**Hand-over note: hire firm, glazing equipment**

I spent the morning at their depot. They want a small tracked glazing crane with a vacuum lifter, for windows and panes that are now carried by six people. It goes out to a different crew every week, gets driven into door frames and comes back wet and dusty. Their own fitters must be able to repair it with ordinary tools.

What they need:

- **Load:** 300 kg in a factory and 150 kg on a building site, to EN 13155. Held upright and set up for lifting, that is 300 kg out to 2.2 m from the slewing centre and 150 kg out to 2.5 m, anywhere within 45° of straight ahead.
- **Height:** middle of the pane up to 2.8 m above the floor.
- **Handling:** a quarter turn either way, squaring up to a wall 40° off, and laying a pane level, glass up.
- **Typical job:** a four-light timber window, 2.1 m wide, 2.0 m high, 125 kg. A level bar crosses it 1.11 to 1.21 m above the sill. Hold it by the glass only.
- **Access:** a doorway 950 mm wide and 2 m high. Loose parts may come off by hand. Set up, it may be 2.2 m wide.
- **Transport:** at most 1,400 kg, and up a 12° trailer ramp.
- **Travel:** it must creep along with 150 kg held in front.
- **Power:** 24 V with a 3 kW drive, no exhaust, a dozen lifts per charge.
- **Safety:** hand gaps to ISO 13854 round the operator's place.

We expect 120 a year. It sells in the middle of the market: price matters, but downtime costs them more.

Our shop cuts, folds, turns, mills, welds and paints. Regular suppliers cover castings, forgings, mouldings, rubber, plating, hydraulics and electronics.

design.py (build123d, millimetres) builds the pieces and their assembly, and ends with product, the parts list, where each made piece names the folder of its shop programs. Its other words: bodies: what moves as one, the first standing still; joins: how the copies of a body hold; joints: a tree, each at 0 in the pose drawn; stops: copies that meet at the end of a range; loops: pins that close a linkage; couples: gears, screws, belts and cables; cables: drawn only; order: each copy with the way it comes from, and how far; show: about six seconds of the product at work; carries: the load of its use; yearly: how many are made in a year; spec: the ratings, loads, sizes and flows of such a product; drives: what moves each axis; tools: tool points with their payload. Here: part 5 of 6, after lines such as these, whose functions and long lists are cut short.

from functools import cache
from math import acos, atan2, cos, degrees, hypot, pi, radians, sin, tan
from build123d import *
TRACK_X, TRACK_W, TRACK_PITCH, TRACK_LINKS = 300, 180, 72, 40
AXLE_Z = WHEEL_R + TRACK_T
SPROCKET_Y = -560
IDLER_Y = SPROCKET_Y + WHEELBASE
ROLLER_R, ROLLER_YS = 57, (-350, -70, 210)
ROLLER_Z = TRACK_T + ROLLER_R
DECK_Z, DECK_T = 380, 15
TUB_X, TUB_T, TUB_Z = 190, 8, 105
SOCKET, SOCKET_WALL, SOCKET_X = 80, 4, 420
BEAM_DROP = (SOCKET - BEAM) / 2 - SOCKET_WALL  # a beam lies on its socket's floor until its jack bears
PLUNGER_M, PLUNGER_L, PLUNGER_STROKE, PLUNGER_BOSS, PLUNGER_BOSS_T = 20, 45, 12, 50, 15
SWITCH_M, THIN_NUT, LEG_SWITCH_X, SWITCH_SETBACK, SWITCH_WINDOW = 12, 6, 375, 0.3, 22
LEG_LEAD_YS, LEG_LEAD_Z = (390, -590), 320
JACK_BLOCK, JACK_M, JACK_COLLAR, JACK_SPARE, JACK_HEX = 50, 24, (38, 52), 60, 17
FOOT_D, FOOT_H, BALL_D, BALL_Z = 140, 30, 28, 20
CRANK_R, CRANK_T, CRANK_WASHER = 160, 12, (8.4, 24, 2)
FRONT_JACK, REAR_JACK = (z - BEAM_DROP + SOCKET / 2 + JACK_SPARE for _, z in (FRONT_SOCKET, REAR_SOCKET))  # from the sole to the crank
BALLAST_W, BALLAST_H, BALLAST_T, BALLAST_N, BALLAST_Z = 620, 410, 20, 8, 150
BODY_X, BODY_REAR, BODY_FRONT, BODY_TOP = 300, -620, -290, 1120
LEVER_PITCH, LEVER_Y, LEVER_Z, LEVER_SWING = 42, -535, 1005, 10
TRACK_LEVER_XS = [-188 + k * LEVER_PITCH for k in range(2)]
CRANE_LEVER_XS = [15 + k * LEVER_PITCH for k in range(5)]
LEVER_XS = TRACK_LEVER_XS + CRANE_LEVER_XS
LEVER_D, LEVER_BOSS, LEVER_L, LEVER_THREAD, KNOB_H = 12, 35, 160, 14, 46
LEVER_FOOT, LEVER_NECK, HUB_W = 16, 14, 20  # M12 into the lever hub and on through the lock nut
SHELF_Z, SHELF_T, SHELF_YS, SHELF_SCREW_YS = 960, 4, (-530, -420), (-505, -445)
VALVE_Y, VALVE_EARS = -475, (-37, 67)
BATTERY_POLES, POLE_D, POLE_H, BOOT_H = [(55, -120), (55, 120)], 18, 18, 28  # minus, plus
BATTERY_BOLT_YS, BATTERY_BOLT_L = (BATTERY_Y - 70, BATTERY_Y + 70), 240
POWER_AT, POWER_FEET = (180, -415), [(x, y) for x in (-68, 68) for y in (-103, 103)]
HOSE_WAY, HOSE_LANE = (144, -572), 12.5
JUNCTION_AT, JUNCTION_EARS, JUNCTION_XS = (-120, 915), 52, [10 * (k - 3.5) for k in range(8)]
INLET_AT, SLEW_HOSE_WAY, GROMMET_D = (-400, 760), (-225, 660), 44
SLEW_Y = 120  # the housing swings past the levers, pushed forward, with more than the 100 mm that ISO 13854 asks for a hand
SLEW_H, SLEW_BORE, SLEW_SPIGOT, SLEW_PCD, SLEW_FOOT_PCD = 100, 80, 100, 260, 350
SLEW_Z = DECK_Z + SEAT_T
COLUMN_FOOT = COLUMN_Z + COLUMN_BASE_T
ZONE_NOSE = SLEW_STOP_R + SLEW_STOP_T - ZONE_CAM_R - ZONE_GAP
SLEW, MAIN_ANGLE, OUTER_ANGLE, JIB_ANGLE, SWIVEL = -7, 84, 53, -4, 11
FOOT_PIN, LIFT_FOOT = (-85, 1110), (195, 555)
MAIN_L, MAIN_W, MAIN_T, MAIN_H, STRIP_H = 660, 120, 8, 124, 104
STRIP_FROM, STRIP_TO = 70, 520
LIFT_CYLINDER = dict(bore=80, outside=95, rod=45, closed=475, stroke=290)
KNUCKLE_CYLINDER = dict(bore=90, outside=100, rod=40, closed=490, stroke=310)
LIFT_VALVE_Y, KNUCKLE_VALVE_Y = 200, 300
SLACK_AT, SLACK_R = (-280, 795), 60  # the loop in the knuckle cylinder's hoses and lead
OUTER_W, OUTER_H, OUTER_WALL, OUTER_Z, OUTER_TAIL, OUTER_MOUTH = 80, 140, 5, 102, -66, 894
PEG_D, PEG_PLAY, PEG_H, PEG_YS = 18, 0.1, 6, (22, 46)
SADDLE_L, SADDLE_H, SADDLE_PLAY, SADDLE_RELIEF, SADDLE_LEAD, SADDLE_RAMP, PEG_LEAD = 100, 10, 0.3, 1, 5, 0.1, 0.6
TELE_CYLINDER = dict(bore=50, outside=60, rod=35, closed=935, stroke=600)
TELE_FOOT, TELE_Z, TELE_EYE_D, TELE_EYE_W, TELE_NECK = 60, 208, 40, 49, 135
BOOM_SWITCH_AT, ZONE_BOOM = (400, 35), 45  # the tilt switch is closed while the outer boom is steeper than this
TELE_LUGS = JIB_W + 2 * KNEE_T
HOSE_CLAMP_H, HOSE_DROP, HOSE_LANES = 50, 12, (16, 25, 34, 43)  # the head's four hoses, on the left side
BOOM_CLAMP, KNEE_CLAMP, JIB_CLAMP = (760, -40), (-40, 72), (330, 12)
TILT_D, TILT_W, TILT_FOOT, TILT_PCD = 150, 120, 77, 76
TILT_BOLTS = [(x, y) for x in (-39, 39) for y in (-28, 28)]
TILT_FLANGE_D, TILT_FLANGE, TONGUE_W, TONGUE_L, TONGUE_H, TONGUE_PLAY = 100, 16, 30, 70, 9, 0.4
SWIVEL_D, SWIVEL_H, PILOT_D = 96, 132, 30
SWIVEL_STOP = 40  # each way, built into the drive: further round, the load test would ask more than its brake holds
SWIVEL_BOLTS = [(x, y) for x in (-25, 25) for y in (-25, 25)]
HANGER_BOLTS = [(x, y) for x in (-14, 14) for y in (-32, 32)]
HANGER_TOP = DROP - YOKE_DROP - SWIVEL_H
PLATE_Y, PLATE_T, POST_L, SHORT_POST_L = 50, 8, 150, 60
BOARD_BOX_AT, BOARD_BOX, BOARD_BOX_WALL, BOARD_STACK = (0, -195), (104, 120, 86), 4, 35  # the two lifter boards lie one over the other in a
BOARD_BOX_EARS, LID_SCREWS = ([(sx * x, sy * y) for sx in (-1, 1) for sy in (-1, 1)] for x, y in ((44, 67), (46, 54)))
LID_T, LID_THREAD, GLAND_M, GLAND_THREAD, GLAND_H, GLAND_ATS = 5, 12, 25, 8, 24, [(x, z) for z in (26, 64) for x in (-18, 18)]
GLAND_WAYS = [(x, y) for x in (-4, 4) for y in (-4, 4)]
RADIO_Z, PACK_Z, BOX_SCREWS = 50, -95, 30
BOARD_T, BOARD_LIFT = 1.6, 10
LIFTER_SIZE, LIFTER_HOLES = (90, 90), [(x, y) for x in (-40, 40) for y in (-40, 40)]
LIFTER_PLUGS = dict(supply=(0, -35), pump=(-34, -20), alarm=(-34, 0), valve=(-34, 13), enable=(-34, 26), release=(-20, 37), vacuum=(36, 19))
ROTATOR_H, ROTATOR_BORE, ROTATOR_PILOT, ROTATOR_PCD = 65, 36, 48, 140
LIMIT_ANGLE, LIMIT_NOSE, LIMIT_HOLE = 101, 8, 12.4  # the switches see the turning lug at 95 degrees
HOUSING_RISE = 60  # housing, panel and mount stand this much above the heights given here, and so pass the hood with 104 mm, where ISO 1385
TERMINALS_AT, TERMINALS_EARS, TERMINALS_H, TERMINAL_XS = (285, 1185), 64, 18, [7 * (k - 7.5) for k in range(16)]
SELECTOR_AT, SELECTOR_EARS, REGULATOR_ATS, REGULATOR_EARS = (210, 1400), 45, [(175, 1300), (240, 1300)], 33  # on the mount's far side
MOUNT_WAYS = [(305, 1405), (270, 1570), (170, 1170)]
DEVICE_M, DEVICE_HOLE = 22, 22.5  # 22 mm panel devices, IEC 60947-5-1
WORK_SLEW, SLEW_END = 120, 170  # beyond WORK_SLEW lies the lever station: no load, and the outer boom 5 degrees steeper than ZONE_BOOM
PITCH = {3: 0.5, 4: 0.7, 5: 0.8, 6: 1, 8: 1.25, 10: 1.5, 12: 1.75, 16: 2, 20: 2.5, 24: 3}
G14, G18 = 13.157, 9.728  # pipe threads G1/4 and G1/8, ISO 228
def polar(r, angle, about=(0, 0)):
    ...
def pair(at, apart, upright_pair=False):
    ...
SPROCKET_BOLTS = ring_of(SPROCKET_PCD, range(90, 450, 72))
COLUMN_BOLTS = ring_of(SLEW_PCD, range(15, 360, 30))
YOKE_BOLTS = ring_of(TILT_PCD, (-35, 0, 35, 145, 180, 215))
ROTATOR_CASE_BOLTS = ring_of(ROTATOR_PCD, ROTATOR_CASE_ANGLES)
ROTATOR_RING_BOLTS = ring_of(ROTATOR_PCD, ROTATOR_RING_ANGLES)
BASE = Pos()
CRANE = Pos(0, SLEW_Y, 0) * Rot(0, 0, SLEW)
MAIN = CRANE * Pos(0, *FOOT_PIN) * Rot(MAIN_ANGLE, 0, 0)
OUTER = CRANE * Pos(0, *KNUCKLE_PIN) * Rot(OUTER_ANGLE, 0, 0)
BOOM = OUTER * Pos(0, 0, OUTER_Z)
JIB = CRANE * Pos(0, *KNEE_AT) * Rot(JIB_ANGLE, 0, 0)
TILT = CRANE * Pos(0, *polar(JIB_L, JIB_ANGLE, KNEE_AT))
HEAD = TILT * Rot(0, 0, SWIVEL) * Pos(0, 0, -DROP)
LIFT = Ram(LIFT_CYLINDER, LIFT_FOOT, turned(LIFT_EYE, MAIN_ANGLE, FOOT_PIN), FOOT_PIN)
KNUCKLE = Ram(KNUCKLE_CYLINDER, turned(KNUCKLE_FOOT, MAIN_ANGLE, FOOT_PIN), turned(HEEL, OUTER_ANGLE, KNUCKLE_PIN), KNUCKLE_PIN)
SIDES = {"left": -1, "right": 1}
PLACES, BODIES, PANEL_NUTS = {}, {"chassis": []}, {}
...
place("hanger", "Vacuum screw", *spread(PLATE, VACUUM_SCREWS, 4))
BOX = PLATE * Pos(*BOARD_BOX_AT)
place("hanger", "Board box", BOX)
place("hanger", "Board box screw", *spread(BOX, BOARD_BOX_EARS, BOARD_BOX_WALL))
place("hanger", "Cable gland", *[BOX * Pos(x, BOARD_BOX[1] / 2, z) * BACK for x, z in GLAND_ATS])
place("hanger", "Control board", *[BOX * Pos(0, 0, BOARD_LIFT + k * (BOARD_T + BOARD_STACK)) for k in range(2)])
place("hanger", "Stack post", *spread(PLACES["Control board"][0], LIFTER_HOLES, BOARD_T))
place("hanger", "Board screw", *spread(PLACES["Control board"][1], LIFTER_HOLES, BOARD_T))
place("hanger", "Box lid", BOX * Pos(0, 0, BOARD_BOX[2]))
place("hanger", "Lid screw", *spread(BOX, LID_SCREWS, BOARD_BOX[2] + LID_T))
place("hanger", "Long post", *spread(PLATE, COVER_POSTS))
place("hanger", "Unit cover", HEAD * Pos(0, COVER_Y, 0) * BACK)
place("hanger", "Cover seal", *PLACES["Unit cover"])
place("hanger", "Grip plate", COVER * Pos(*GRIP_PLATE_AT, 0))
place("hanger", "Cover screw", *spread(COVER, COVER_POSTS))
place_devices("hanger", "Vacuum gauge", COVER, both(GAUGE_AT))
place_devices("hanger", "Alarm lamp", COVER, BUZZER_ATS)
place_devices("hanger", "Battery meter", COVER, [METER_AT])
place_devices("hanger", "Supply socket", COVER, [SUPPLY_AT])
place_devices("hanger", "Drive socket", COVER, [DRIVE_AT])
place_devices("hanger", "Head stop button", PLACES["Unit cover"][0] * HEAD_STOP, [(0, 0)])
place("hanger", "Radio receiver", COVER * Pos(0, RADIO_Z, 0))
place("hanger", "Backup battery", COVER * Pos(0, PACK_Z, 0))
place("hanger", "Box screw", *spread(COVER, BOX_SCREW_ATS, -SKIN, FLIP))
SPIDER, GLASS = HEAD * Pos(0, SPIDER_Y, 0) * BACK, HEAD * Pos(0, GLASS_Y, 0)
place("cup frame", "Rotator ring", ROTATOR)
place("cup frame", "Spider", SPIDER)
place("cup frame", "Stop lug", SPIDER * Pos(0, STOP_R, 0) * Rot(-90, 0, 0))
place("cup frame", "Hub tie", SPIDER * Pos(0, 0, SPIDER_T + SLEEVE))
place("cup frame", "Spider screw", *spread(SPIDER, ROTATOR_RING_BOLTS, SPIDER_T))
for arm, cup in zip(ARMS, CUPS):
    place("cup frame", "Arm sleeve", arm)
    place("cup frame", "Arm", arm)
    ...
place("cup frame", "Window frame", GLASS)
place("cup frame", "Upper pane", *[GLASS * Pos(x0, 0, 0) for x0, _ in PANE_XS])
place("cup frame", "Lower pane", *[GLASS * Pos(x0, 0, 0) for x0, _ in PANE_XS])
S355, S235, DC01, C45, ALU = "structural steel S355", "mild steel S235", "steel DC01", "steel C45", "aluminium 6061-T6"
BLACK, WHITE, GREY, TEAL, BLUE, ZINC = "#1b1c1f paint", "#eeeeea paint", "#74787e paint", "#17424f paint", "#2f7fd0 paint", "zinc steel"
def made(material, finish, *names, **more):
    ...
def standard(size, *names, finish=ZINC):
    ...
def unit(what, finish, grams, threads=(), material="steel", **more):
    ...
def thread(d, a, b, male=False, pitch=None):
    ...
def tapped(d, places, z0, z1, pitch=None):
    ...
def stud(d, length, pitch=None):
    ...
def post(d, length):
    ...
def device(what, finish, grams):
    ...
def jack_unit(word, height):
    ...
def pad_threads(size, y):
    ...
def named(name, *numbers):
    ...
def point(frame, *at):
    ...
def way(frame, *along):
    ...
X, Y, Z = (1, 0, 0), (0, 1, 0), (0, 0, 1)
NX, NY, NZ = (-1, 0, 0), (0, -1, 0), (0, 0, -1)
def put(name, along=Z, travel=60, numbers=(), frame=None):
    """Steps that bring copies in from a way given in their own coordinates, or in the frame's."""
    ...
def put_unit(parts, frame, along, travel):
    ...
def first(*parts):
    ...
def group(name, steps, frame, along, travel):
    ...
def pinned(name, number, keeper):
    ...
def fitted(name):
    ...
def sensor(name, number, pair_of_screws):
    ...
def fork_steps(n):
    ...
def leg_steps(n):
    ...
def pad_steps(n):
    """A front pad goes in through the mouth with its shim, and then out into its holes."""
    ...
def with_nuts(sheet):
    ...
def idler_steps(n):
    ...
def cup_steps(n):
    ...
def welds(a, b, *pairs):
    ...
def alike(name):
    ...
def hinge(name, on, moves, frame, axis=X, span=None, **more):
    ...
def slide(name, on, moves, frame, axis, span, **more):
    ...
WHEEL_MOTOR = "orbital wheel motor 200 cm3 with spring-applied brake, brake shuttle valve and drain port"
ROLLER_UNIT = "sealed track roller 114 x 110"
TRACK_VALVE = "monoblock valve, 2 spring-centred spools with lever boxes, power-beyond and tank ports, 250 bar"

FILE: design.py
CRANE_VALVE = "monoblock valve, 5 spring-centred spools with lever boxes, stroke limiters and spool position sensors 5 V, 250 bar"
PLUNGER = "spring index plunger M20 x 1.5, pin 12, with pull ring and position switch"
CUP_PIVOT = "spherical plain bearing GE 20 UK, maintenance-free"
SLEW_DRIVE = "worm slew drive 9 inch, 61:1, with orbital motor 50 cm3 and angle sensor 5 V"
LIFT_RAM, KNUCKLE_RAM, TELE_RAM = (f"hydraulic cylinder {c['bore']}/{c['rod']} x {c['stroke']}, 250 bar" for c in (LIFT_CYLINDER, KNUCKLE_CYLINDER, TELE_CYLINDER))
TELE_RAM += ", with built-in holding valve and 140 bar relief on the push side"
TILT_DRIVE = "hydraulic rotary actuator 3000 N m, 140 deg, with spring-applied multi-disc brake and double holding valve"
SWIVEL_DRIVE = f"hydraulic rotary actuator 750 N m, flange mount, with built-in stops at {SWIVEL_STOP} deg each way, thrust bearing, spring-applied multi-disc brake and holding valve"
ROTATOR_DRIVE = "worm slew drive 3 inch, 62:1, with gear motor 24 V 200 W"
WINDOW = "glazed timber window 2115 x 1975"

PIECES = {
    **made(S355, BLACK, "Chassis side", "Deck", "Rear plate", "Front plate", "Cross tube", "Stabiliser socket", "Inner track plate", "Outer track plate", "Tension plate",
           "Idler hub", "Idler disc", "Stabiliser beam", "Jack block", "Column base", "Column cheek", "Column web", "Housing mount", "Main boom side", "Main boom strip", "Foot boss",
           "Outer boom", "Heel cheek", "Knuckle boss", "Boom collar", "Barrel lug", "Inner boom", "Jib stem", "Jib tube", "Knee plate", "Jib plate", "Hook lug",
           "Hanger cap", "Hanger strap", "Unit plate", "Slew seat", "Slew stop", "Socket collar", "Plunger boss", "Fork arm", "Fork bridge", "Stop lug"),
    **made(S355, TEAL, "Yoke cheek", "Yoke base"),
    **made(S355, WHITE, "Spider", "Hub tie", "Arm sleeve", "Arm"),
    **made(S235, WHITE, "Left wall", "Right wall", "Bulkhead", "Valve shelf", "Rail cheek", "Guard rail", "Eye plate"),
    **made(DC01, WHITE, "Hood", "Rear door"),
    **made(DC01, BLACK, "Housing shell", "Housing side", "Hatch side", "Hatch", "Instrument panel"),
    **made("aluminium 5052-H32", GREY, "Unit cover"),
    **made(S235, BLACK, "Ballast plate"),
    **made("wear steel 450 HB", BLACK, "Sprocket"),
    **made(S235, ZINC, "Keeper", "Battery clamp", "Jack crank"),
    **made(C45, "steel", "Idler axle"),
    **made(C45, ZINC, "Cup stem"),
    **made(S355, ZINC, "Idler clamp"),
    **made("alloy steel 42CrMo4", ZINC, "Lever"),
    **made("alloy steel 42CrMo4", "chrome", "Column pin", "Boom pin", "Heel pin"),
    **made("phosphor bronze", "bronze", "Bush", "Stem guide"),
    **made("PA6", "black plastic", "Wear pad"),
    **made(ALU, "#3c3d40 paint", "Cup disc"),
    **made("stainless steel 304", "stainless steel", "Lip ring", "Cup cap", "Pad shim", "Yoke shim", "Roller shim", "Idler shim", "Idler spacer", "Grip plate"),
    **made("rubber NBR", "black rubber", "Cup lip", "Cup pad"),
    **made("stainless steel 304", "stainless steel", "Cup spring"),
    **made("FR4", "green plastic", "Control board", "Limiter board"),
    **made("PA6", "black plastic", "Mouth saddle", "Tail saddle"),
    **standard("ISO4762 M3x6", "Board screw"),
    **standard("ISO4762 M4x6", "Eye screw"),
    **standard("ISO4762 M4x12", "Lid screw"),
    **standard("ISO4762 M5x10", "Vacuum screw", "Box screw", "Terminal screw", "Inclinometer screw", "Board box screw"),
    **standard("ISO4762 M6x10", "Reel screw"),
    **standard("ISO4762 M6x8", "Earth screw"),
    **standard("ISO4762 M6x12", "Selector screw", "Electrics screw", "Master screw"),
    **standard("ISO4762 M6x16", "Cup cap screw"),
    **standard("ISO4762 M6x20", "Lip screw"),
    **standard("ISO4762 M6x45", "Holding valve screw"),
    **standard("ISO4762 M6x55", "Hose clamp screw"),
    **standard("ISO7380 M6x12", "Bulkhead screw", "Shelf screw"),
    **standard("ISO7380 M6x10", "Cover screw"),
    **standard("ISO7380 M6x10", "Door screw", "Hood screw", finish=WHITE),
    **standard("ISO7380 M6x10", "Housing screw", "Hatch screw", "Panel screw", finish="blackened steel"),
    **standard("ISO4762 M8x12", "Keeper screw"),
    **standard("ISO4762 M8x16", "Wall screw", "Power unit screw", "Crank screw"),
    **standard("ISO4762 M8x20", "Rotator screw", "Spider screw"),
    **standard("ISO4762 M8x30", "Valve screw"),
    **standard("ISO4762 M10x20", "Motor screw"),
    **standard("ISO4762 M10x25", "Tilt screw", "Hanger screw", "Yoke screw"),
    **standard("ISO4762 M10x30", "Swivel screw"),
    **standard("ISO4762 M10x35", "Sprocket screw"),
    **standard("ISO4762 M10x45", "Hook bolt"),
    **standard("ISO4762 M12x30", "Roller screw"),
    "Idler screw": unit("low-head cap screw DIN 7984 M12 x 35", ZINC, 43, stud(12, 35)),
    **standard("ISO4762 M12x40", "Column screw", "Slew screw"),
    **standard("ROD M16x120", "Tension rod"),
    **standard("ROD M20x260", "Ballast stud"),
    **standard("ISO4032 M12", "Lever nut"),
    **standard("ISO4032 M16", "Tension nut"),
    **standard("ISO4032 M20", "Ballast nut"),
    **standard("ISO4035 M12x1", "Switch nut"),
    **standard("ISO7040 M8", "Valve nut"),
    **standard("ISO7040 M10", "Hook nut"),
    **standard("ISO7040 M16", "Telescope nut", "Stem nut"),
    **standard("ISO7089 M20", "Ballast washer"),
    **{f"Bearing {ring} ring": unit("sealed ball bearing 6205-2RS, 25 x 52 x 15", "steel", grams) for ring, grams in (("outer", 85), ("inner", 45))},
    "Shaft seal": unit("radial shaft seal DIN 3760 AS 32 x 52 x 7, NBR", "black rubber", 14, material="rubber NBR"),
    "Battery bolt": unit("battery hold-down bolt M8 x 240, hexagon head", ZINC, 95, stud(8, BATTERY_BOLT_L)),
    "Telescope bolt": unit("shoulder screw ISO 7379 20 x 60, M16", "blackened steel", 250, [thread(16, (0, 0, -TELE_LUGS), (0, 0, -TELE_LUGS - 22), True)]),
    **jack_unit("Jack", REAR_JACK),
    **jack_unit("Front jack", FRONT_JACK),
    "Crank grip": unit("revolving handle 23 x 70, M8", "black plastic", 60, stud(8, CRANK_T - 1), "plastic"),
    "Crank washer": unit("large washer ISO 7093 M8", ZINC, 6),
    "Stem washer": unit("heavy washer DIN 7349 M16, 17 x 40 x 6", ZINC, 48),
    "Plunger": unit(PLUNGER, "blackened steel", 150, stud(PLUNGER_M, PLUNGER_BOSS_T - 1, 1.5)),
    "Beam pin": unit(PLUNGER, "stainless steel", 55),
    "Leg switch": unit("ball plunger switch M12 x 1, normally open, IP67, switches at 0.4 mm", "nickel", 30, [thread(SWITCH_M, (0, 0, 24), (0, 0, SWITCH_SETBACK - SOCKET_WALL), True, 1)], "brass"),

    "Limit switch": unit("inductive limit switch M12 x 1, 24 V, normally closed, 4 mm", "nickel", 30, [thread(SWITCH_M, (0, 0, 20), (0, 0, -PLATE_T - LIMIT_NOSE), True, 1)], "brass"),
    "Zone switch": unit("inductive safety switch M12 x 1, 24 V 200 mA, normally closed, 4 mm, IP67", "nickel", 35, [thread(SWITCH_M, (0, 0, 20), (0, 0, -ZONE_NOSE), True, 1)], "brass"),
    "Boom tilt switch": unit(f"tilt switch 24 V 1 A, IP67, closed above {ZONE_BOOM} deg", "black plastic", 45, material="plastic"),
    "Level sensor": unit("two-axis level sensor 10 deg each way, 5 V, two analogue outputs 0.5 to 4.5 V, IP67", "black plastic", 45, material="plastic"),
    "Cup bearing": unit(CUP_PIVOT, "steel", 35),
    "Cup ball": unit(CUP_PIVOT, "chrome", 30),
    "Hose clamp": unit("clamp block for four hoses of 8 mm", "black plastic", 22, material="PP"),
    "Jib pin": unit("clevis pin ISO 2341 B 12 x 70", ZINC, 70),
    "Arm pin": unit("clevis pin ISO 2341 B 12 x 60", ZINC, 62),
    "Spring clip": unit("spring clip DIN 11024, 2.8 mm", ZINC, 6, material="spring steel", flexible=True),
    "Grease nipple": unit("grease nipple DIN 71412 A M8 x 1", ZINC, 4, stud(8, 5.5, 1)),
    "Rail plug": unit("soft ribbed plug for tube 25 x 2", "white rubber", 5, material="TPE"),
    "Grommet": unit("grommet for a 44 mm hole in 3 mm sheet", "black rubber", 12, material="rubber"),
    "Mount grommet": unit("grommet for a 44 mm hole in 8 mm plate", "black rubber", 14, material="rubber"),
    "Lead grommet": unit("grommet for an 18 mm hole in 8 mm plate", "black rubber", 4, material="rubber"),
    "Weld nut": unit("weld nut DIN 929 M6", WHITE, 3, tapped(6, [(0, 0)], -0.6, 5)),
    "Long post": post(6, POST_L),
    "Short post": post(6, SHORT_POST_L),
    "Board post": post(3, BOARD_LIFT),
    "Stack post": post(3, BOARD_STACK),
    "Board box": unit("die-cast aluminium enclosure 104 x 120 x 86, IP66, with foot flange and four entries M25", "light grey paint", 480,
                      tapped(4, LID_SCREWS, BOARD_BOX[2], BOARD_BOX[2] - LID_THREAD) + tapped(3, LIFTER_HOLES, BOARD_LIFT, 2)
                      + [thread(GLAND_M, (x, BOARD_BOX[1] / 2, z), (x, BOARD_BOX[1] / 2 - BOARD_BOX_WALL, z), pitch=1.5) for x, z in GLAND_ATS], "aluminium"),
    "Box lid": unit("enclosure lid 104 x 120 with foamed-in gasket, IP66", "light grey paint", 110, material="aluminium"),
    "Cable gland": unit("cable gland M25 x 1.5, IP68, with O-ring, an insert for four leads of 5 mm and a blanking plug", "light grey plastic", 16, stud(GLAND_M, GLAND_THREAD, 1.5), "plastic"),
    "Cover seal": unit("edge seal of EPDM sponge for 2 mm sheet, with adhesive in its channel, 2.1 m", "black rubber", 60, material="foam"),
    "Panel nut": unit("panel nut M22 x 1.5", "black plastic", 3, tapped(DEVICE_M, [(0, 0)], 0, 7, 1.5), "plastic"),
    "Track": unit("rubber track 180 x 72 x 40", "black rubber", 23300, material="rubber"),
    "Wheel motor": unit(WHEEL_MOTOR, BLACK, 12500),
    "Wheel motor hub": unit(WHEEL_MOTOR, "steel", 2000, tapped(10, SPROCKET_BOLTS, -10, -30)),
    "Roller": unit(ROLLER_UNIT, BLACK, 4200),
    "Roller shaft": unit(ROLLER_UNIT, "steel", 450, [thread(12, (0, 0, s * 60), (0, 0, s * 34)) for s in (-1, 1)]),
    "Battery": unit("AGM battery 12 V 100 Ah", "dark grey plastic", 29000, material="plastic"),
    "Pole clamp": unit("battery pole clamp for 35 mm2, in an insulating boot", "black plastic", 70, material="brass"),
    "Power unit": unit("hydraulic power unit 24 V 3 kW, 7.5 l/min, 200 bar, with 8 l tank, relief valve, normally open dump valve, emergency hand pump and return filter", "dark grey paint", 30000),
    "Charger": unit("battery charger 230 V to 24 V 20 A with mains fuse and thermal cut-out", "aluminium", 1800, material="aluminium"),
    "Contactor": unit("contactor 24 V 200 A", "black plastic", 650, material="plastic"),
    "Fuse block": unit("fuse block with 175 A main fuse, a 30 A and three 15 A fuses", "black plastic", 150, material="plastic"),
    "Master switch": unit("battery master switch 24 V 300 A, IP67, lockable when off, with two booted studs M10", "red plastic", 280, material="plastic"),
    "Minus bar": unit("insulated minus bus bar 100 A, two studs M8", "black plastic", 70, material="plastic"),
    "Terminal block": unit("two-level screw terminal block, 2 x 8 ways, 50 A, 10 mm2", "light grey plastic", 110, material="plastic"),
    "Mains inlet": device("charging inlet 230 V 10 A, IP67, with cap", "blue plastic", 35),
    "Track valve": unit(TRACK_VALVE, BLACK, 4200, material="cast iron"),
    "Crane valve": unit(CRANE_VALVE, BLACK, 8200, material="cast iron"),
    "Track lever hub": unit(TRACK_VALVE, ZINC, 120, tapped(LEVER_D, [(0, 0)], LEVER_BOSS, LEVER_BOSS - LEVER_FOOT - 2)),
    "Crane lever hub": unit(CRANE_VALVE, ZINC, 120, tapped(LEVER_D, [(0, 0)], LEVER_BOSS, LEVER_BOSS - LEVER_FOOT - 2)),
    "Track knob": unit("lever knob 32 x 46, M8", "#a8242f plastic", 32, tapped(8, [(0, 0)], 0, LEVER_THREAD + 2), "plastic"),
    "Crane knob": unit("lever knob 24 x 46, M8", "black plastic", 20, tapped(8, [(0, 0)], 0, LEVER_THREAD + 2), "plastic"),
    "Slew drive": unit(SLEW_DRIVE, BLACK, 34000),
    "Slew ring": unit(SLEW_DRIVE, BLACK, 19000, tapped(12, COLUMN_BOLTS, SLEW_H, SLEW_H - 23)),
    "Load lamp": device("LED pilot lamp 22 mm, 24 V 20 mA", "#d9c54a plastic", 18),
    "Load gauge": device("electric load gauge 100 mm, 24 V pulse input", "#b9bcc4 plastic", 220),
    **{name: device("latching emergency stop button 22 mm, 24 V 6 A", "red plastic", 50) for name in ("Station stop button", "Stop button", "Head stop button")},
    "Stop relay": unit("safety relay 24 V 2 W, two paths, each of two force-guided 16 A contacts in series", "#d9c54a plastic", 180, material="plastic"),
    "Terminal strip": unit("two-level screw terminal strip, 2 x 16 ways, 20 A, 2.5 mm2", "light grey plastic", 90, material="plastic"),
    "Panel switch": device("selector switch 22 mm, 24 V 6 A", "black plastic", 35),
    "Mode key": device("key switch 22 mm, 24 V 6 A, normally open; the key comes out only in the open position", "black plastic", 45),
    "Selector valve": unit("6/2 solenoid selector valve 24 V 30 W, 250 bar", ZINC, 1700),
    "Tilt regulator": unit("pressure-compensated flow regulator for both directions, 1 l/min, 250 bar", ZINC, 600),
    "Swivel regulator": unit("pressure-compensated flow regulator for both directions, 0.25 l/min, 250 bar", ZINC, 600),
    "Lift barrel": unit(LIFT_RAM, BLACK, 10500, pad_threads(LIFT_CYLINDER, LIFT_VALVE_Y)),
    "Lift rod": unit(LIFT_RAM, "chrome", 7300),
    "Knuckle barrel": unit(KNUCKLE_RAM, BLACK, 10400, pad_threads(KNUCKLE_CYLINDER, KNUCKLE_VALVE_Y)),
    "Knuckle rod": unit(KNUCKLE_RAM, "chrome", 6700),
    "Telescope barrel": unit(TELE_RAM, BLACK, 7300),
    "Telescope rod": unit(TELE_RAM, "chrome", 7400),
    "Holding valve": unit("flanged double counterbalance valve, 260 bar", "#e6e6e6 paint", 600, [thread(G14, (-42, 2, 17), (-28, 2, 17), pitch=1.337)], "aluminium"),
    "Transducer": unit("pressure transducer 0 to 400 bar, G1/4, 5 V", "stainless steel", 60, stud(G14, 12, 1.337)),
    "Length reel": unit("draw-wire length and angle sensor 1 m, 5 V, two analogue outputs 0.5 to 4.5 V", "black plastic", 350, material="plastic"),
    "Inclinometer": unit("inclinometer 360 deg, 5 V, analogue output 0.5 to 4.5 V", "black plastic", 45, material="plastic"),
    "Hook": unit("clevis hook 1 t", "blackened steel", 380),
    "Tilt actuator": unit(TILT_DRIVE, TEAL, 10500, [thread(10, (x, -TILT_FOOT, z), (x, 18 - TILT_FOOT, z)) for x, z in TILT_BOLTS]),
    "Tilt shaft": unit(TILT_DRIVE, TEAL, 2500, [thread(10, (s * TILT_W / 2, y, z), (s * (TILT_W / 2 - TILT_FLANGE), y, z)) for s in (-1, 1) for y, z in YOKE_BOLTS]),
    "Swivel": unit(SWIVEL_DRIVE, BLUE, 4300, tapped(10, SWIVEL_BOLTS, 0, -18)),
    "Swivel shaft": unit(SWIVEL_DRIVE, BLUE, 2200, tapped(10, HANGER_BOLTS, -SWIVEL_H, 16 - SWIVEL_H)),
    "Rotator": unit(ROTATOR_DRIVE, GREY, 8800, tapped(8, ROTATOR_CASE_BOLTS, 0, 15)),
    "Rotator ring": unit(ROTATOR_DRIVE, GREY, 4000, tapped(8, ROTATOR_RING_BOLTS, ROTATOR_H, ROTATOR_H - 15)),
    "Vacuum pump": unit("diaphragm vacuum pump 24 V 40 W, 35 l/min, -85 kPa", "aluminium", 950, material="aluminium"),
    "Reservoir": unit("vacuum reservoir 0.4 l", "aluminium", 250, material="aluminium"),
    "Vacuum valve": unit("vacuum valve block with check valve and 3/2 release solenoid 24 V 5 W, holding without current", "aluminium", 380, tapped(G18, pair((0, 13), 14), 30, 20, 0.907), "aluminium"),
    "Vacuum switch": unit("electronic vacuum switch 0 to -100 kPa, G1/8, 5 V, analogue output 0.5 to 4.5 V, IP65", "light grey plastic", 70, stud(G18, 8, 0.907), "plastic"),
    "Vacuum filter": unit("vacuum filter with water trap and screw-on bowl, G1/8", "brass", 60, stud(G18, 8, 0.907), "brass"),
    "Vacuum gauge": device("vacuum gauge 50 mm, 0 to -100 kPa", "white plastic", 80),
    "Alarm lamp": device("flashing buzzer 22 mm, 24 V 30 mA", "white plastic", 25),
    "Battery meter": device("battery gauge 24 V", "black plastic", 35),
    "Supply socket": device("keyed socket, 4 poles, 24 V 15 A", "black plastic", 35),
    "Drive socket": device("keyed socket, 7 poles, 24 V 15 A", "black plastic", 35),
    "Radio receiver": unit("two-channel radio receiver 24 V, IP66, with an enable relay and a release relay of two contacts each, separately fed 15 A reversing relays, two limit switch inputs, main switch and brass inserts", "white plastic", 350, tapped(5, pair((0, 0), BOX_SCREWS, True), 0, 10), "plastic"),
    "Backup battery": unit("sealed lead battery pack 24 V 2.3 Ah with three separately fused outlets, charge regulator, keyed plug and brass inserts", "white plastic", 1900, tapped(5, pair((0, 0), BOX_SCREWS, True), 0, 10), "plastic"),
    "Screw seal": unit("bonded seal M6, steel with NBR lip", ZINC, 0.3),
    "Cup elbow": unit("push-in elbow G1/4 with O-ring, for 8 mm hose", "nickel", 30, stud(G14, 9, 1.337), "brass"),
    "Window frame": unit(WINDOW, "#d99a32 paint", 45000, material="spruce", prop=True),
    "Upper pane": unit(WINDOW, "#c2ccd4 plastic", 18000, material="glass", prop=True),
    "Lower pane": unit(WINDOW, "#c2ccd4 plastic", 22000, material="glass", prop=True),
}

# Welds are MAG fillets, TIG on sheet and on the unit cover's corners, and projection welds under the nuts; the seam behind the ballast is dressed flush.
# Every screw without a lock nut, the studs, the tension rods and the knobs go in with thread-locker; the yoke screws are grade 12.9.
JOINS = [
    *welds("Chassis side", "Cross tube"), *welds("Chassis side", "Rear plate"), *welds("Chassis side", "Front plate"), *welds("Chassis side", "Stabiliser socket"),
    *welds("Chassis side", "Deck"), *welds("Rear plate", "Deck"), *welds("Front plate", "Deck"), *welds("Inner track plate", "Cross tube"), *welds("Outer track plate", "Cross tube"),
    *welds("Inner track plate", "Tension plate", *alike("Tension plate")), *welds("Outer track plate", "Tension plate", *alike("Tension plate")),
    *welds("Idler hub", "Idler disc", *alike("Idler hub")), *welds("Stabiliser beam", "Jack block", *alike("Jack block")),
    *[weld for name in ("Socket collar", "Plunger boss") for weld in welds("Stabiliser socket", name, (1, 1), (1, 2), (2, 3), (2, 4))],
    *welds("Deck", "Slew seat"), *welds("Deck", "Slew stop"), *welds("Fork bridge", "Fork arm", (1, 1), (1, 2), (2, 3), (2, 4)),
    *welds("Unit plate", "Stop lug", (1, 1), (1, 2)), *welds("Spider", "Stop lug", (1, 3)),
    *welds("Hood", "Rail cheek"), *welds("Rail cheek", "Guard rail"), *welds("Housing shell", "Housing side"), *welds("Housing shell", "Hatch side"),
    *welds("Column base", "Column cheek"), *welds("Column cheek", "Column web"), *welds("Column cheek", "Housing mount", (2, 1)),
    *welds("Main boom side", "Main boom strip"), *welds("Main boom side", "Foot boss"),
    *welds("Outer boom", "Heel cheek"), *welds("Heel cheek", "Knuckle boss"), *welds("Outer boom", "Boom collar"), *welds("Outer boom", "Barrel lug"),
    *welds("Jib stem", "Jib tube"), *welds("Jib stem", "Knee plate"), *welds("Jib tube", "Knee plate"), *welds("Jib tube", "Jib plate"), *welds("Jib stem", "Hook lug"),
    *welds("Yoke base", "Yoke cheek"), *welds("Hanger cap", "Hanger strap"), *welds("Hanger strap", "Unit plate"), *welds("Spider", "Arm sleeve"), *welds("Hub tie", "Arm sleeve"),
    *[[f"Weld nut-{k}", f"{sheet}-1", "weld"] for sheet, numbers in WELD_NUTS.items() for k in numbers],
    *[[f"Bush-{k}", "Foot boss-1" if k < 3 else "Knuckle boss-1", "press"] for k in range(1, 5)],
    *[[f"Bearing {ring} ring-{k}", f"Idler {seat}-{(k + 1) // 2}", "press"] for ring, seat in (("outer", "hub"), ("inner", "axle")) for k in range(1, 5)],
    *[[f"Shaft seal-{k}", f"Idler hub-{(k + 1) // 2}", "press"] for k in range(1, 5)],
    *[[plug, "Guard rail-1", "press"] for plug in named("Rail plug")],
    *[[ball, stem, "press"] for ball, stem in zip(named("Cup ball"), named("Cup stem"))],
    ["Cover seal-1", "Unit cover-1", "glue"],
    ["Grip plate-1", "Unit cover-1", "glue"],
    *[[pad, disc, "glue"] for pad, disc in zip(named("Cup pad"), named("Cup disc"))],
    *[[clip, pin, "clamp"] for clip, pin in zip(named("Spring clip"), named("Jib pin") + named("Arm pin"))],
    *[[clamp, f"Battery-{k // 2 + 1}", "clamp"] for k, clamp in enumerate(named("Pole clamp"))],
]

SPINDLES, FEET = (named(f"Front jack {word}") + named(f"Jack {word}") for word in ("spindle", "foot"))
JACK_TURNS = [360 * (z - BEAM_DROP - SOCKET / 2 - JACK_COLLAR[1]) / PITCH[JACK_M] for (_, z), *_ in LEGS]  # the jacks also reach 60 mm below a level floor
JOINTS = [
    hinge("slew", "chassis", "column", CRANE * Pos(0, 0, SLEW_Z), Z, (-SLEW_END - SLEW, SLEW_END - SLEW)),
    hinge("lift", "column", "main boom", MAIN, X, LIFT.swing),
    hinge("lift foot", "column", "lift barrel", LIFT.frame),
    slide("lift ram", "lift barrel", "lift rod", LIFT.eye, Y, LIFT.travel),
    hinge("knuckle", "main boom", "outer boom", OUTER, X, [-angle for angle in KNUCKLE.swing[::-1]]),
    hinge("knuckle foot", "main boom", "knuckle barrel", KNUCKLE.frame),
    slide("knuckle ram", "knuckle barrel", "knuckle rod", KNUCKLE.eye, Y, KNUCKLE.travel),
    slide("telescope", "outer boom", "inner boom", BOOM, Y, (0, TELE_CYLINDER["stroke"])),
    hinge("tilt", "inner boom", "yoke", TILT, X, (-40, 90)),
    hinge("swivel", "yoke", "hanger", HEAD * Pos(0, 0, HANGER_TOP), Z, (-SWIVEL_STOP - SWIVEL, SWIVEL_STOP - SWIVEL)),
    hinge("rotation", "hanger", "cup frame", SPIDER, Z, (-95, 95)),
    *[hinge(f"{word} track", "chassis", f"{word} sprocket", Pos(side * TRACK_X, SPROCKET_Y, AXLE_Z), NX) for word, side in SIDES.items()],
    *[hinge(f"{word} idler", "chassis", f"{word} idler", Pos(side * TRACK_X, IDLER_Y, AXLE_Z), NX) for word, side in SIDES.items()],
    *[hinge(f"{word} roller {k}", "chassis", f"{word} roller {k}", Pos(side * TRACK_X, y, ROLLER_Z), NX) for word, side in SIDES.items() for k, y in enumerate(ROLLER_YS, 1)],
    *[{"name": f"jack {k}", "type": "screw", "on": "chassis", "moves": f"jack {k}", "at": point(at), "axis": Z, "pitch": PITCH[JACK_M], "range": [0, JACK_TURNS[k - 1]]}
      for k, at in enumerate(PLACES["Jack block"], 1)],
    *[{"name": f"jack foot {k}", "type": "ball", "on": f"jack {k}", "moves": f"jack foot {k}", "at": point(at, 0, 0, BALL_Z), "axis": Z, "slack": True}
      for k, at in enumerate(PLACES["Front jack foot"] + PLACES["Jack foot"], 1)],
    hinge("jib pin", "inner boom", "jib pin", PLACES["Jib pin"][0], Z, holds_by="hand"),
    # The springs in the plungers snap the pins into the beams' holes; a hand holds them out
    *[slide(f"beam pin {k}", "chassis", f"beam pin {k}", at, Z, (0, PLUNGER_STROKE), holds_by="hand") for k, at in enumerate(PLACES["Beam pin"], 1)],
    # The springs in the valves centre the levers; a hand holds them out
    *[hinge(name, "chassis", name, Pos(x, LEVER_Y, LEVER_Z), NX, (-LEVER_SWING, LEVER_SWING), holds_by="hand") for name, x in zip(LEVERS, LEVER_XS)],
]
STOPS = [
    *[{"joint": f"jack {k}", "at": JACK_TURNS[k - 1], "between": [SPINDLES[k - 1], f"Jack block-{k}"]} for k in range(1, 5)],
    *[{"joint": f"beam pin {k}", "at": at, "between": [f"Beam pin-{k}", f"Plunger-{k}"]} for k in range(1, 5) for at in (0, PLUNGER_STROKE)],
    *[{"joint": name, "at": s * LEVER_SWING, "between": [hub, hub.split()[0] + " valve-1"]} for name, hub in zip(LEVERS, named("Track lever hub") + named("Crane lever hub")) for s in (-1, 1)],
    *[{"joint": "telescope", "at": at, "between": ["Telescope rod-1", "Telescope barrel-1"]} for at in (0, TELE_CYLINDER["stroke"])],
]

ORDER = [
    # Chassis weldment
    *first("Chassis side-1"), *put("Cross tube", X, 600, frame=BASE), *put("Rear plate", X, 30, frame=BASE), *put("Front plate", X, 30, frame=BASE),
    *put("Stabiliser socket", X, 630, [1], BASE), *put("Chassis side", Z, 240, [2]), *put("Stabiliser socket", Z, 100, [2]), *put("Socket collar", NZ, 30), *put("Plunger boss", Z, 20),
    *put("Deck", Z, 40), *put("Slew seat", Z, 20), *put("Slew stop", Y, 20),
    *put("Inner track plate", NZ, 160, [1]), *put("Inner track plate", Z, 160, [2]), *put("Tension plate", Z, 100, frame=BASE),
    *put("Outer track plate", NZ, 40, [1]), *put("Outer track plate", Z, 40, [2]),
    *put("Ballast stud", Z, 50), *put("Ballast nut", Z, 30, [1, 2]), *put("Lead grommet", Z, 20, range(1, 5)),
    # Running gear
    *fork_steps(1), *fork_steps(2),
    *[step for k in range(1, 7) for step in put_unit([f"Roller-{k}", f"Roller shaft-{k}"], BASE, NZ, 110)], *put("Roller shim", NY, 55), *put("Roller screw", Z, 32),
    *idler_steps(1), *idler_steps(2), *put("Idler shim", Y, 115), *put("Idler clamp", Z, 120, frame=BASE), *put("Idler screw", Z, 75),
    *[step for k in (1, 2) for step in put_unit([f"Wheel motor-{k}", f"Wheel motor hub-{k}"], PLACES["Wheel motor"][k - 1], Z, 340)], *put("Motor screw", Z, 30),
    *put("Sprocket", Z, 90), *put("Sprocket screw", Z, 40),
    {"put": named("Track"), "in_place": "wound"},  # an endless track is levered on with the idler slackened
    # Slew drive and column
    *put_unit(["Slew drive-1", "Slew ring-1"], BASE, Z, 60), *put("Slew screw", Z, 100),
    *group("column", first("Column base-1") + put("Column cheek", Y, 30, [1]) + put("Column web", X, 30, frame=CRANE, numbers=[1]) + put("Column web", X, 30, frame=CRANE, numbers=[2])
           + put("Column cheek", Z, 30, [2]) + put("Housing mount", X, 30), BASE, Z, 40),
    *put("Column screw", Z, 45), *put("Zone switch", Z, 30), *put("Switch nut", Z, 35, [5]), *sensor("Level sensor", 1, 1),
    # Rear body
    *group("left wall", with_nuts("Left wall"), BASE, Z, 30), *group("right wall", with_nuts("Right wall"), BASE, Z, 30), *put("Wall screw", Z, 760),

    *put("Power unit", Z, 760), *put("Power unit screw", Z, 760), *put("Battery", Z, 760), *put("Battery clamp", NZ, 580), *put("Battery bolt", Z, 760), *put("Pole clamp", Z, 25),
    *group("bulkhead", with_nuts("Bulkhead") + put("Earth screw", Z, 15) + put("Grommet", Z, 15) + put("Charger") + put("Contactor") + put("Fuse block") + put("Minus bar") + put("Terminal block")
           + put("Electrics screw", Z, 20), BASE, Z, 760), *put("Bulkhead screw", Z, 15),
    *fitted("Mains inlet"), *put("Master switch"), *put("Master screw", Z, 20), *group("shelf", with_nuts("Valve shelf"), BASE, Z, 220), *put("Shelf screw", Z, 15),
    *put_unit(["Track valve-1", *named("Track lever hub")], BASE, Z, 180), *put_unit(["Crane valve-1", *named("Crane lever hub")], BASE, Z, 180), *put("Valve screw", Z, 70), *put("Valve nut", Z, 20),
    *put("Lever nut", Z, 30), *put("Lever", Z, 200),
    *group("hood", first("Hood-1") + put("Rail cheek", Y, 60) + put("Guard rail", Y, 480), BASE, Z, 270), *put("Hood screw", Z, 15), *put("Rail plug", Z, 15),
    *put("Track knob", Z, 20), *put("Crane knob", Z, 20), *group("door", first("Rear door-1") + fitted("Station stop button"), REAR, Z, 60), *put("Door screw", Z, 15),
    *[step for k in range(1, BALLAST_N + 1) for step in put("Ballast plate", Z, 230, [k])], *put("Ballast washer", Z, 65), *put("Ballast nut", Z, 65, [3, 4]),
    *[step for k in range(1, 5) for step in leg_steps(k)],
    # Main boom and its cylinders
    *group("main boom", first("Main boom side-1") + put("Main boom strip", X, 30) + put("Foot boss", Z, 30) + put("Main boom side", Z, 30, [2]) + put("Bush", NZ, 40, [1, 2]), MAIN, Y, 150),
    *pinned("Column pin", 1, 1), *sensor("Inclinometer", 1, 2),
    *group("lift cylinder", first("Lift barrel-1", "Lift rod-1") + put("Holding valve", Z, 20, [1]) + put("Holding valve screw", Z, 50, [1, 2]) + put("Transducer", Z, 20, [1]), CRANE, Y, 200),
    *pinned("Column pin", 2, 2), *pinned("Boom pin", 2, 4),
    # Outer boom; the inner boom goes in from its tail
    *group("outer boom", first("Outer boom-1") + put("Heel cheek", NZ, 30, [1]) + put("Knuckle boss", Z, 30) + put("Heel cheek", Z, 30, [2]) + put("Boom collar", NZ, 30) + put("Barrel lug", Y, 30)
           + put("Bush", NZ, 40, [3, 4]) + [{"put": ["Mouth saddle-1"], "path": [way(BOOM, 0, 0, PEG_H), way(BOOM, 0, SADDLE_L + 10, 0)]}] + [step for k in range(1, 4) for step in pad_steps(k)]
           + group("inner boom", first("Inner boom-1") + put("Tail saddle", NZ, 20) + put("Pad shim", NZ, 20, range(4, 7)) + put("Wear pad", NZ, 20, range(4, 7)), BOOM, NY, 1150)
           + put("Length reel", Z, 20) + put("Reel screw", Z, 15) + sensor("Boom tilt switch", 1, 3), MAIN, Y, 200),
    *pinned("Boom pin", 1, 3),
    *group("knuckle cylinder", first("Knuckle barrel-1", "Knuckle rod-1") + put("Holding valve", Z, 20, [2]) + put("Holding valve screw", Z, 50, [3, 4]) + put("Transducer", Z, 20, [2]), CRANE, NY, 150),
    *pinned("Boom pin", 3, 5), *pinned("Heel pin", 1, 6),
    # Housing and panel
    *put("Mount grommet", Z, 20), *put("Board post", Z, 20), *put("Limiter board", Z, 40), *put("Board screw", Z, 20, range(1, 7)), *put("Terminal strip"), *put("Stop relay"), *put("Terminal screw", Z, 110),
    *put("Selector valve"), *put("Tilt regulator"), *put("Swivel regulator"), *put("Selector screw", Z, 20), *put("Long post", Z, 15, range(1, 5)), *put("Short post", Z, 15),
    {"group": "housing", "steps": first("Housing shell-1") + put("Housing side", NZ, 20) + group("hatch side", with_nuts("Hatch side"), CRANE, X, 20) + fitted("Load lamp")
     + put("Eye plate", Z, 20) + put("Eye screw", Z, 15) + put("Hatch", Z, 20) + put("Hatch screw", Z, 15)},
    {"put": ["@housing"], "path": [way(CRANE, 0, -75, 0), way(CRANE, 0, 0, 25), way(CRANE, 0, -85, 0)]}, *put("Housing screw", Z, 15),
    *group("panel", first("Instrument panel-1") + fitted("Load gauge") + fitted("Stop button") + fitted("Panel switch") + fitted("Mode key"), CRANE, NY, 70), *put("Panel screw", Z, 15),
    # Jib and head
    *group("jib", first("Jib stem-1") + put("Jib tube", Y, 30) + put("Jib plate", NZ, 20) + put("Knee plate", NZ, 20, [1]) + put("Knee plate", Z, 20, [2]) + put("Hook lug", NY, 20), BOOM, Y, 600),
    *put("Jib pin", Z, 80), *put("Spring clip", X, 30, [1]), *put("Hook", NY, 50), *put("Hook bolt", Z, 50), *put("Hook nut", Z, 25),
    *put_unit(["Telescope barrel-1", "Telescope rod-1"], BOOM, Z, 60), *put("Telescope bolt", Z, 90), *put("Telescope nut", Z, 30), *put("Hose clamp", Z, 20), *put("Hose clamp screw", Z, 60),
    *put_unit(["Tilt actuator-1", "Tilt shaft-1"], JIB, Y, 30), *put("Tilt screw", Z, 30),
    *group("yoke", first("Yoke base-1") + put("Yoke cheek", NZ, 20, [1]) + put("Yoke cheek", Z, 20, [2]) + put_unit(["Swivel-1", "Swivel shaft-1"], BASE, NZ, 30) + put("Swivel screw", Z, 35), BASE, NZ, 160),
    *put("Yoke shim", Y, 100), *put("Yoke screw", Z, 30),
    *group("hanger", first("Unit plate-1") + put("Hanger strap", NX, 30) + put("Hanger cap", Z, 20) + put("Stop lug", Y, 20, [1, 2]), BASE, NZ, 30), *put("Hanger screw", Z, 30),
    *put("Lead grommet", Z, 20, [5]), *put("Limit switch", Z, 25), *put("Switch nut", Z, 35, range(6, 10)), *sensor("Inclinometer", 2, 4),
    *put_unit(["Rotator-1", "Rotator ring-1"], HEAD, Y, 30), *put("Rotator screw", Z, 25),
    *put("Vacuum pump"), *put("Reservoir"), *put("Vacuum valve"), *put("Vacuum screw", Z, 120), *put("Vacuum switch", Z, 20), *put("Vacuum filter", Z, 20),
    *group("board box", first("Board box-1") + put("Cable gland", Z, 15), BOX, Z, 80), *put("Board box screw", Z, 100),
    *put("Control board", Z, 90, [1]), *put("Stack post", Z, 90), *put("Control board", Z, 50, [2]), *put("Board screw", Z, 50, range(7, 11)), *put("Box lid", Z, 20), *put("Lid screw", Z, 20),
    *put("Long post", Z, 15, range(5, 9)),
    *group("cover", first("Unit cover-1") + put("Cover seal", Z, 110) + put("Grip plate", Z, 20) + fitted("Head stop button") + fitted("Vacuum gauge") + fitted("Alarm lamp") + fitted("Battery meter") + fitted("Supply socket") + fitted("Drive socket")
           + put("Radio receiver") + put("Backup battery") + put("Box screw", Z, 15), HEAD, NY, 160),
    *put("Cover screw", Z, 15),
    # Cup frame and cups
    *group("spider", first("Spider-1") + put("Arm sleeve", Z, 20) + put("Hub tie", Z, 20) + put("Stop lug", Y, 20, [3]), HEAD, Y, 60), *put("Spider screw", Z, 80),
    *put("Arm", Y, 240), *put("Arm pin", Z, 70), *put("Spring clip", X, 30, range(2, 6)), *put("Stem guide", Z, 45),
    *[step for k in range(1, 5) for step in cup_steps(k)], *put("Stem washer", Z, 35), *put("Stem nut", Z, 30),
    *put_unit(["Window frame-1", *named("Upper pane"), *named("Lower pane")], HEAD, Y, 100),
]


def cable(d, finish, *legs):
    """Each leg is a body, a frame and points in it; three more numbers after a point give the cable's direction there."""
    stations = [(body, point(frame, *p[:3]), way(frame, *p[3:]) if p[3:] else None) for body, frame, *points in legs for p in points]
    spots = [Vector(at) for _, at, _ in stations]
    chords = [(b - a).normalized() for a, b in zip(spots, spots[1:])]
    headings = [Vector(along) if along else a + b for (_, _, along), a, b in zip(stations, chords[:1] + chords, chords + chords[-1:])]
    return {"d": d, "finish": finish, "through": [[body, at, [round(v, 4) for v in heading.normalized()]] for (body, at, _), heading in zip(stations, headings)]}


def plug(at, leaving=True):
    """The leg at one connector of the limiter board."""
    return "column", PLACES["Limiter board"][0], (*at, BOARD_T, 0, 0, 1 if leaving else -1)


def terminal(k, leaving=True):
    """The leg at one way of the terminal strip: leads leave by its upper row of screws and arrive at the lower."""
    return "column", PLACES["Terminal strip"][0], (TERMINAL_XS[k], 8 if leaving else -8, TERMINALS_H - 3, 0, 0, 1 if leaving else -1)


def junction(k, leaving=True):
    """The same at the terminal block on the bulkhead."""
    return "chassis", PLACES["Terminal block"][0], (JUNCTION_XS[k], 8 if leaving else -8, TERMINALS_H - 3, 0, 0, 1 if leaving else -1)


def from_the_box(n, word):
    """From one plug of a lifter board, out through one of that board's two glands."""
    k = list(LIFTER_PLUGS).index(word)
    gland, (x, y) = PLACES["Cable gland"][2 * n + k // 4], GLAND_WAYS[k % 4]
    return ("hanger", PLACES["Control board"][n], (*LIFTER_PLUGS[word], BOARD_T, *Z)), ("hanger", gland, (x, y, -GLAND_THREAD, *Z), (x, y, GLAND_H + 10, *Z))


def into_the_tub(k, lane):
    """From a leg, through its grommet in the chassis side."""
    (y, z), lead_y, side = LEGS[k]
    dy, dz = polar(2.5, 120 * lane)
    climb = [(side * 235, y + 55 + dy, z + 55 + dz), (side * 215, y - 40, z + 85 + dz), (side * 208, lead_y + 130, LEG_LEAD_Z - 10 + dz)] if y > lead_y else []
    return "chassis", BASE, *climb, (side * (TUB_X + 2), lead_y + dy, LEG_LEAD_Z + dz, -side, 0, 0)


def from_the_plunger(k, lane):
    return ("chassis", PLACES["Plunger"][k], (0, -20, 20 + 6 * lane, *NY), (LEGS[k][2] * 90, 0, 9 + 6 * lane)), into_the_tub(k, lane)


def backward(*legs):
    return [(body, frame, *[(*p[:3], *[-v for v in p[3:]]) for p in points[::-1]]) for body, frame, *points in legs[::-1]]


def from_valve(x, side):
    """From a valve port, forward over the spool caps and down."""
    y = VALVE_Y + 17 * side
    return (x, y, SHELF_Z + 68, *Z), (x, y + 40, SHELF_Z + 104 - 7 * side, *Y), (min(x, 80) - 13 * max(x - 80, 0) / 42, -392 - 7 * side, SHELF_Z + 5, *NZ)


def down_the_deck(lane, side):
    x, y = HOSE_WAY[0] + HOSE_LANE * (lane - 3), HOSE_WAY[1] + 7 * side
    return (40 + 9 * lane, -500 - 7 * side, 790 + 4 * lane), (x, y - 8, 640, *NZ), (x, y, DECK_Z - DECK_T, *NZ)


def through_the_slew(lane, side):
    x = 13 * (lane - 2)
    return ("chassis", BASE, (x, SLEW_Y - 7 * side, DECK_Z - DECK_T, *Z)), ("column", CRANE, (x, -7 * side, COLUMN_FOOT, *Z))


def to_the_column(lane, side):
    x = 13 * (lane - 2)
    return ("chassis", BASE, *down_the_deck(lane, side), (x + 90, -480, 285 + 7 * side, *Y), (x, SLEW_Y - 90, 285 + 7 * side, *Y)), *through_the_slew(lane, side)


def into_the_housing(x, k):
    """Out of the column through its front web, and in through the mount's lowest grommet; k is the lead's place in the bundle."""
    dx, dz = polar(12, 45 * k)
    return (("column", CRANE, (x, -45, 740), (x, -18, 850, 0, 1, 0.5), (68, 46, 868 + 5 * k, 1, 0, 0.5), (142, -10, 925 + 5 * k)),
            ("column", MOUNT, (185 + dx, 1025, -70 + dz), (MOUNT_WAYS[2][0] + dx, MOUNT_WAYS[2][1] + dz, -4, *Z), (MOUNT_WAYS[2][0] + dx, MOUNT_WAYS[2][1] + 45, 55 + dz)))


def out_of_the_housing(k):
    """Out through the mount's middle grommet."""
    dx, dz = polar(12, 40 * k)
    return "column", MOUNT, (MOUNT_WAYS[0][0] - 15 + dx, MOUNT_WAYS[0][1] - 50, 75 + dz), (MOUNT_WAYS[0][0] + dx, MOUNT_WAYS[0][1] + dz, -4, *NZ)


def past_the_foot_pin(x, z):
    """From behind the mount, along the lift's axis, and up the main boom's right side."""
    return ("column", CRANE, (x + 110, FOOT_PIN[0] + 45, FOOT_PIN[1] + 110 + HOUSING_RISE + z), (x + 45, FOOT_PIN[0] + 20, FOOT_PIN[1] + z, *NX)), ("main boom", MAIN, (x + 20, 100, z, *Y), (x + 6, 180, z - 10, *Y))


def clamped(number, k):
    """The leg through one lane of a hose clamp."""
    return ("outer boom", "inner boom")[number > 1], PLACES["Hose clamp"][number - 1], *[(-10 * s, -HOSE_DROP, HOSE_LANES[k], *NX) for s in (-1, 1)]


def up_the_main_boom(x, side):
    """The wave in the column is slack for the lift's range"""
    return (("column", CRANE, (x, -135 - 7 * side, 700, *Z), (x, -65 - 7 * side, 870, *Z), (x, -128 - 7 * side, 1020, -0.0, -0.2, 1)),
            ("main boom", MAIN, (x, 0, 48 + 7 * side, *Y), (x, 110, 18 + 7 * side), (x, STRIP_TO - 10, -15 + 7 * side, *Y)))


def behind_the_column(x):
    """A loop hangs free here, and pays out as the main boom comes down to level"""
    y, z = SLACK_AT
    return "column", CRANE, (x, y + SLACK_R, z, *NZ), (x, y, z - SLACK_R, *NY), (x, y - SLACK_R, z, *Z)


def round_the_knuckle(x, side):
    return ("main boom", MAIN, (x, STRIP_TO + 55, -78 + 7 * side), (x + 45, MAIN_L - 20, -118 + 7 * side))


HOSE, RED, SKY = "black rubber", "red plastic", "blue plastic"
PUMP_TOP, TILT_CASE = DECK_Z + 560, PLACES["Tilt actuator"][0]
POLES = [point(at, 0, 0, BOOT_H) for at in PLACES["Pole clamp"]]
LIFT_PAD, KNUCKLE_PAD = PLACES["Holding valve"]
OIL_HOSES = [
    # Pump to the track valve, its power-beyond port to the crane valve, and a tank line from each valve to the return filter
    cable(16, HOSE, ("chassis", BASE, (POWER_AT[0] - 65, POWER_AT[1] - 30, 715, *NX), (-120, -470, 720), (-262, -475, 850, *Z), (-268, -400, 960), (-255, -430, 1030), (-213, VALVE_Y, 1005, *X))),
    cable(16, HOSE, ("chassis", BASE, (-91, VALVE_Y + 22, 1000, *X), (-10, VALVE_Y + 22, 1000, *X))),
    cable(16, HOSE, ("chassis", BASE, (238, VALVE_Y + 22, 1000, *X), (272, -400, 990), (270, -440, 850), (265, -480, 760), (POWER_AT[0] + 65, POWER_AT[1] - 30, 715, *NX))),
    cable(16, HOSE, ("chassis", BASE, (-91, VALVE_Y - 22, 1000, *X), (-45, -555, 985, 0, -1, -1), (-30, -575, 880, *NZ), (120, -590, 790), (POWER_AT[0] + 25, POWER_AT[1] - 110, 744, *NZ))),
    # Wheel motors, their drain lines, and the slew motor; the spools' stroke limiters set the speeds of slew and booms
    *[cable(12, HOSE, ("chassis", BASE, *from_valve(x, side), *down_the_deck(5 + k, side), (track * 90 + 30, SPROCKET_Y + 15 * side, 290), (track * 110, SPROCKET_Y + 15 * side, AXLE_Z + 53, *NZ)))
      for k, (x, track) in enumerate(zip(TRACK_LEVER_XS, (-1, 1))) for side in (-1, 1)],
    *[cable(8, HOSE, ("chassis", BASE, (POWER_AT[0] + 15 * k, POWER_AT[1] - 90, 660, *NY), (HOSE_WAY[0] + HOSE_LANE * (2 + k), HOSE_WAY[1] - 21, 560, *NZ), down_the_deck(5 + k, -3)[-1],
                      (track * 60 + 20, SPROCKET_Y - 30, 280), (track * 75, SPROCKET_Y - 20, AXLE_Z + 51, *NZ))) for k, track in enumerate((-1, 1))],
    *[cable(12, HOSE, ("chassis", BASE, *from_valve(CRANE_LEVER_XS[0], side), (-150, -420, 720), (SLEW_HOSE_WAY[0] + 7 * side, BODY_FRONT - 10, SLEW_HOSE_WAY[1], *Y),
                       (-245 + 7 * side, -235, 520, *NZ), (-240 + 7 * side, -120, 405, *Y), (-225 + 7 * side, SLEW_Y + 40, 410), (-180 + 12 * side, SLEW_Y + 125, SLEW_Z + 45, *Y))) for side in (-1, 1)],
    # Lift cylinder
    *[cable(12, HOSE, ("chassis", BASE, *from_valve(CRANE_LEVER_XS[1], side)), *to_the_column(2, side), ("column", CRANE, (8 * side, -12, 610), (16 * side, 30, 672, 0.3 * side, 1, 0.4)),
            ("lift barrel", LIFT_PAD, (66 * side, -38, -60), (52 * side, -70, 5), (9 + 12 * side, -36, 17, *Y))) for side in (-1, 1)],
    # Knuckle cylinder: hoses to its foot, then bright pipes to the holding valve
    *[cable(12, HOSE, ("chassis", BASE, *from_valve(CRANE_LEVER_XS[2], side)), *to_the_column(0, side), ("column", CRANE, (7 * side - 8, -50, 680), (7 * side + 7, -100, 795, *Z), (7 * side + 7, -160, 855, *NY)),
            behind_the_column(7 * side + 7), ("knuckle barrel", KNUCKLE_PAD, (7 * side + 14, -320, 17, *Y))) for side in (-1, 1)],
    *[cable(12, ZINC, ("knuckle barrel", KNUCKLE_PAD, (7 * side + 14, -320, 17, *Y), (7 * side + 14, -36, 17, *Y))) for side in (-1, 1)],
    # Telescope cylinder
    *[cable(10, HOSE, ("chassis", BASE, *from_valve(CRANE_LEVER_XS[3], side)), *to_the_column(1, side), *up_the_main_boom(-13, side), round_the_knuckle(12, side),
            ("outer boom", OUTER, (66, 110 + 10 * side, 40), (60, 190 + 10 * side, 160), *([(38, 300, TELE_Z - 18, *Y), (38, 700, TELE_Z - 18, *Y), (27, 750, TELE_Z - 13, -1, 1, 0.5)] if side > 0 else [(30, 160, TELE_Z, -1, -0.5, 0.3)])))
      for side in (-1, 1)],
    # Head: to the selector valve; one line of each pair that leaves it passes a flow regulator, which holds tilt and swivel to 6 degrees a second
    *[cable(10, HOSE, ("chassis", BASE, *from_valve(CRANE_LEVER_XS[4], side)), *to_the_column(3, side), ("column", CRANE, (15, -70 - 7 * side, 740), (8 + 7 * side, -20, 885, 0, 1, 0.5), (68, 32, 925 + 7 * side, 1, 0, 0.5), (112, -15, 975 + 7 * side)),
            ("column", MOUNT, (125, 1090, -40 - 7 * side), (122, 1340, -40 - 7 * side, *Y), (SELECTOR_AT[0] - 35, SELECTOR_AT[1] + 16, -40 - 7 * side, *X))) for side in (-1, 1)],
    *[cable(8, HOSE, ("column", MOUNT, (SELECTOR_AT[0] + 22 * s, SELECTOR_AT[1] - 28, -35, *NY), (at[0], at[1] + 25, -35, *NY))) for s, at in zip((-1, 1), REGULATOR_ATS)],
    *[cable(8, HOSE, ("column", MOUNT, (at[0], at[1] - 25, -35, *NY), (SELECTOR_AT[0] + 5 * s, 1225, -60, 0, -1, -0.6))) for s, at in zip((-1, 1), REGULATOR_ATS)],
    *[cable(8, HOSE, ("column", MOUNT, (SELECTOR_AT[0] + 5 * s, SELECTOR_AT[1] - 28, -45, *NY), (SELECTOR_AT[0] + 5 * s, 1228, -66, 0, -1, -0.6))) for s in (-1, 1)],
    # The four run in one sleeve up the main boom and under the knuckle
    cable(22, HOSE, ("column", MOUNT, (SELECTOR_AT[0], 1226, -63, 0, -1, -0.6)), ("column", CRANE, (135, FOOT_PIN[0] + 20, FOOT_PIN[1] - 25, *NX)),
          ("main boom", MAIN, (80, 110, -35, *Y), (76, STRIP_TO - 60, -45, *Y), (40, MAIN_L - 40, -125, -1, 1, 0)), ("outer boom", OUTER, (-55, 110, -35, -0.5, 1, 0.5), (-70, 300, 45, *Y))),
    # On the outer boom's left side they lie in a loop that pays out the telescope's stroke, and follow the jib; the swivel's pair crosses the tilt on its axis
    *[cable(8, HOSE, ("outer boom", OUTER, (-70 - 5 * s, 300, 45 + 5 * (k > 1), *Y)), ("outer boom", BOOM, (x, 420, -52, *Y)), clamped(1, k),
            ("outer boom", BOOM, (x, BOOM_CLAMP[0] + 45, -24, *Z), (x, BOOM_CLAMP[0] + 17, 4, *NY), (x, 458, 4, *NY), (x, 430, 32, *Z), (x, 458, 60, *Y)), ("inner boom", BOOM, (x, OUTER_MOUTH + 10, 60, *Y)), clamped(2, k), clamped(3, k),
            *([("inner boom", TILT_CASE, (x + 10, -190, 70), (12 * s - 8, -110, 78), (12 * s, -55, 72, *Y))] if k < 2 else
              [("inner boom", TILT_CASE, (x - 20, -120, 25), (x - 24, 0, 0, 0, 0.6, -1)), ("yoke", YOKE, (x - 24, 8 * s, 10, *NZ), (-SWIVEL_D / 2 - 10, 8 * s, -50, *X))]))
      for k, (x, s) in enumerate(zip([-OUTER_W / 2 - lane for lane in HOSE_LANES], (-1, 1, -1, 1)))],
]
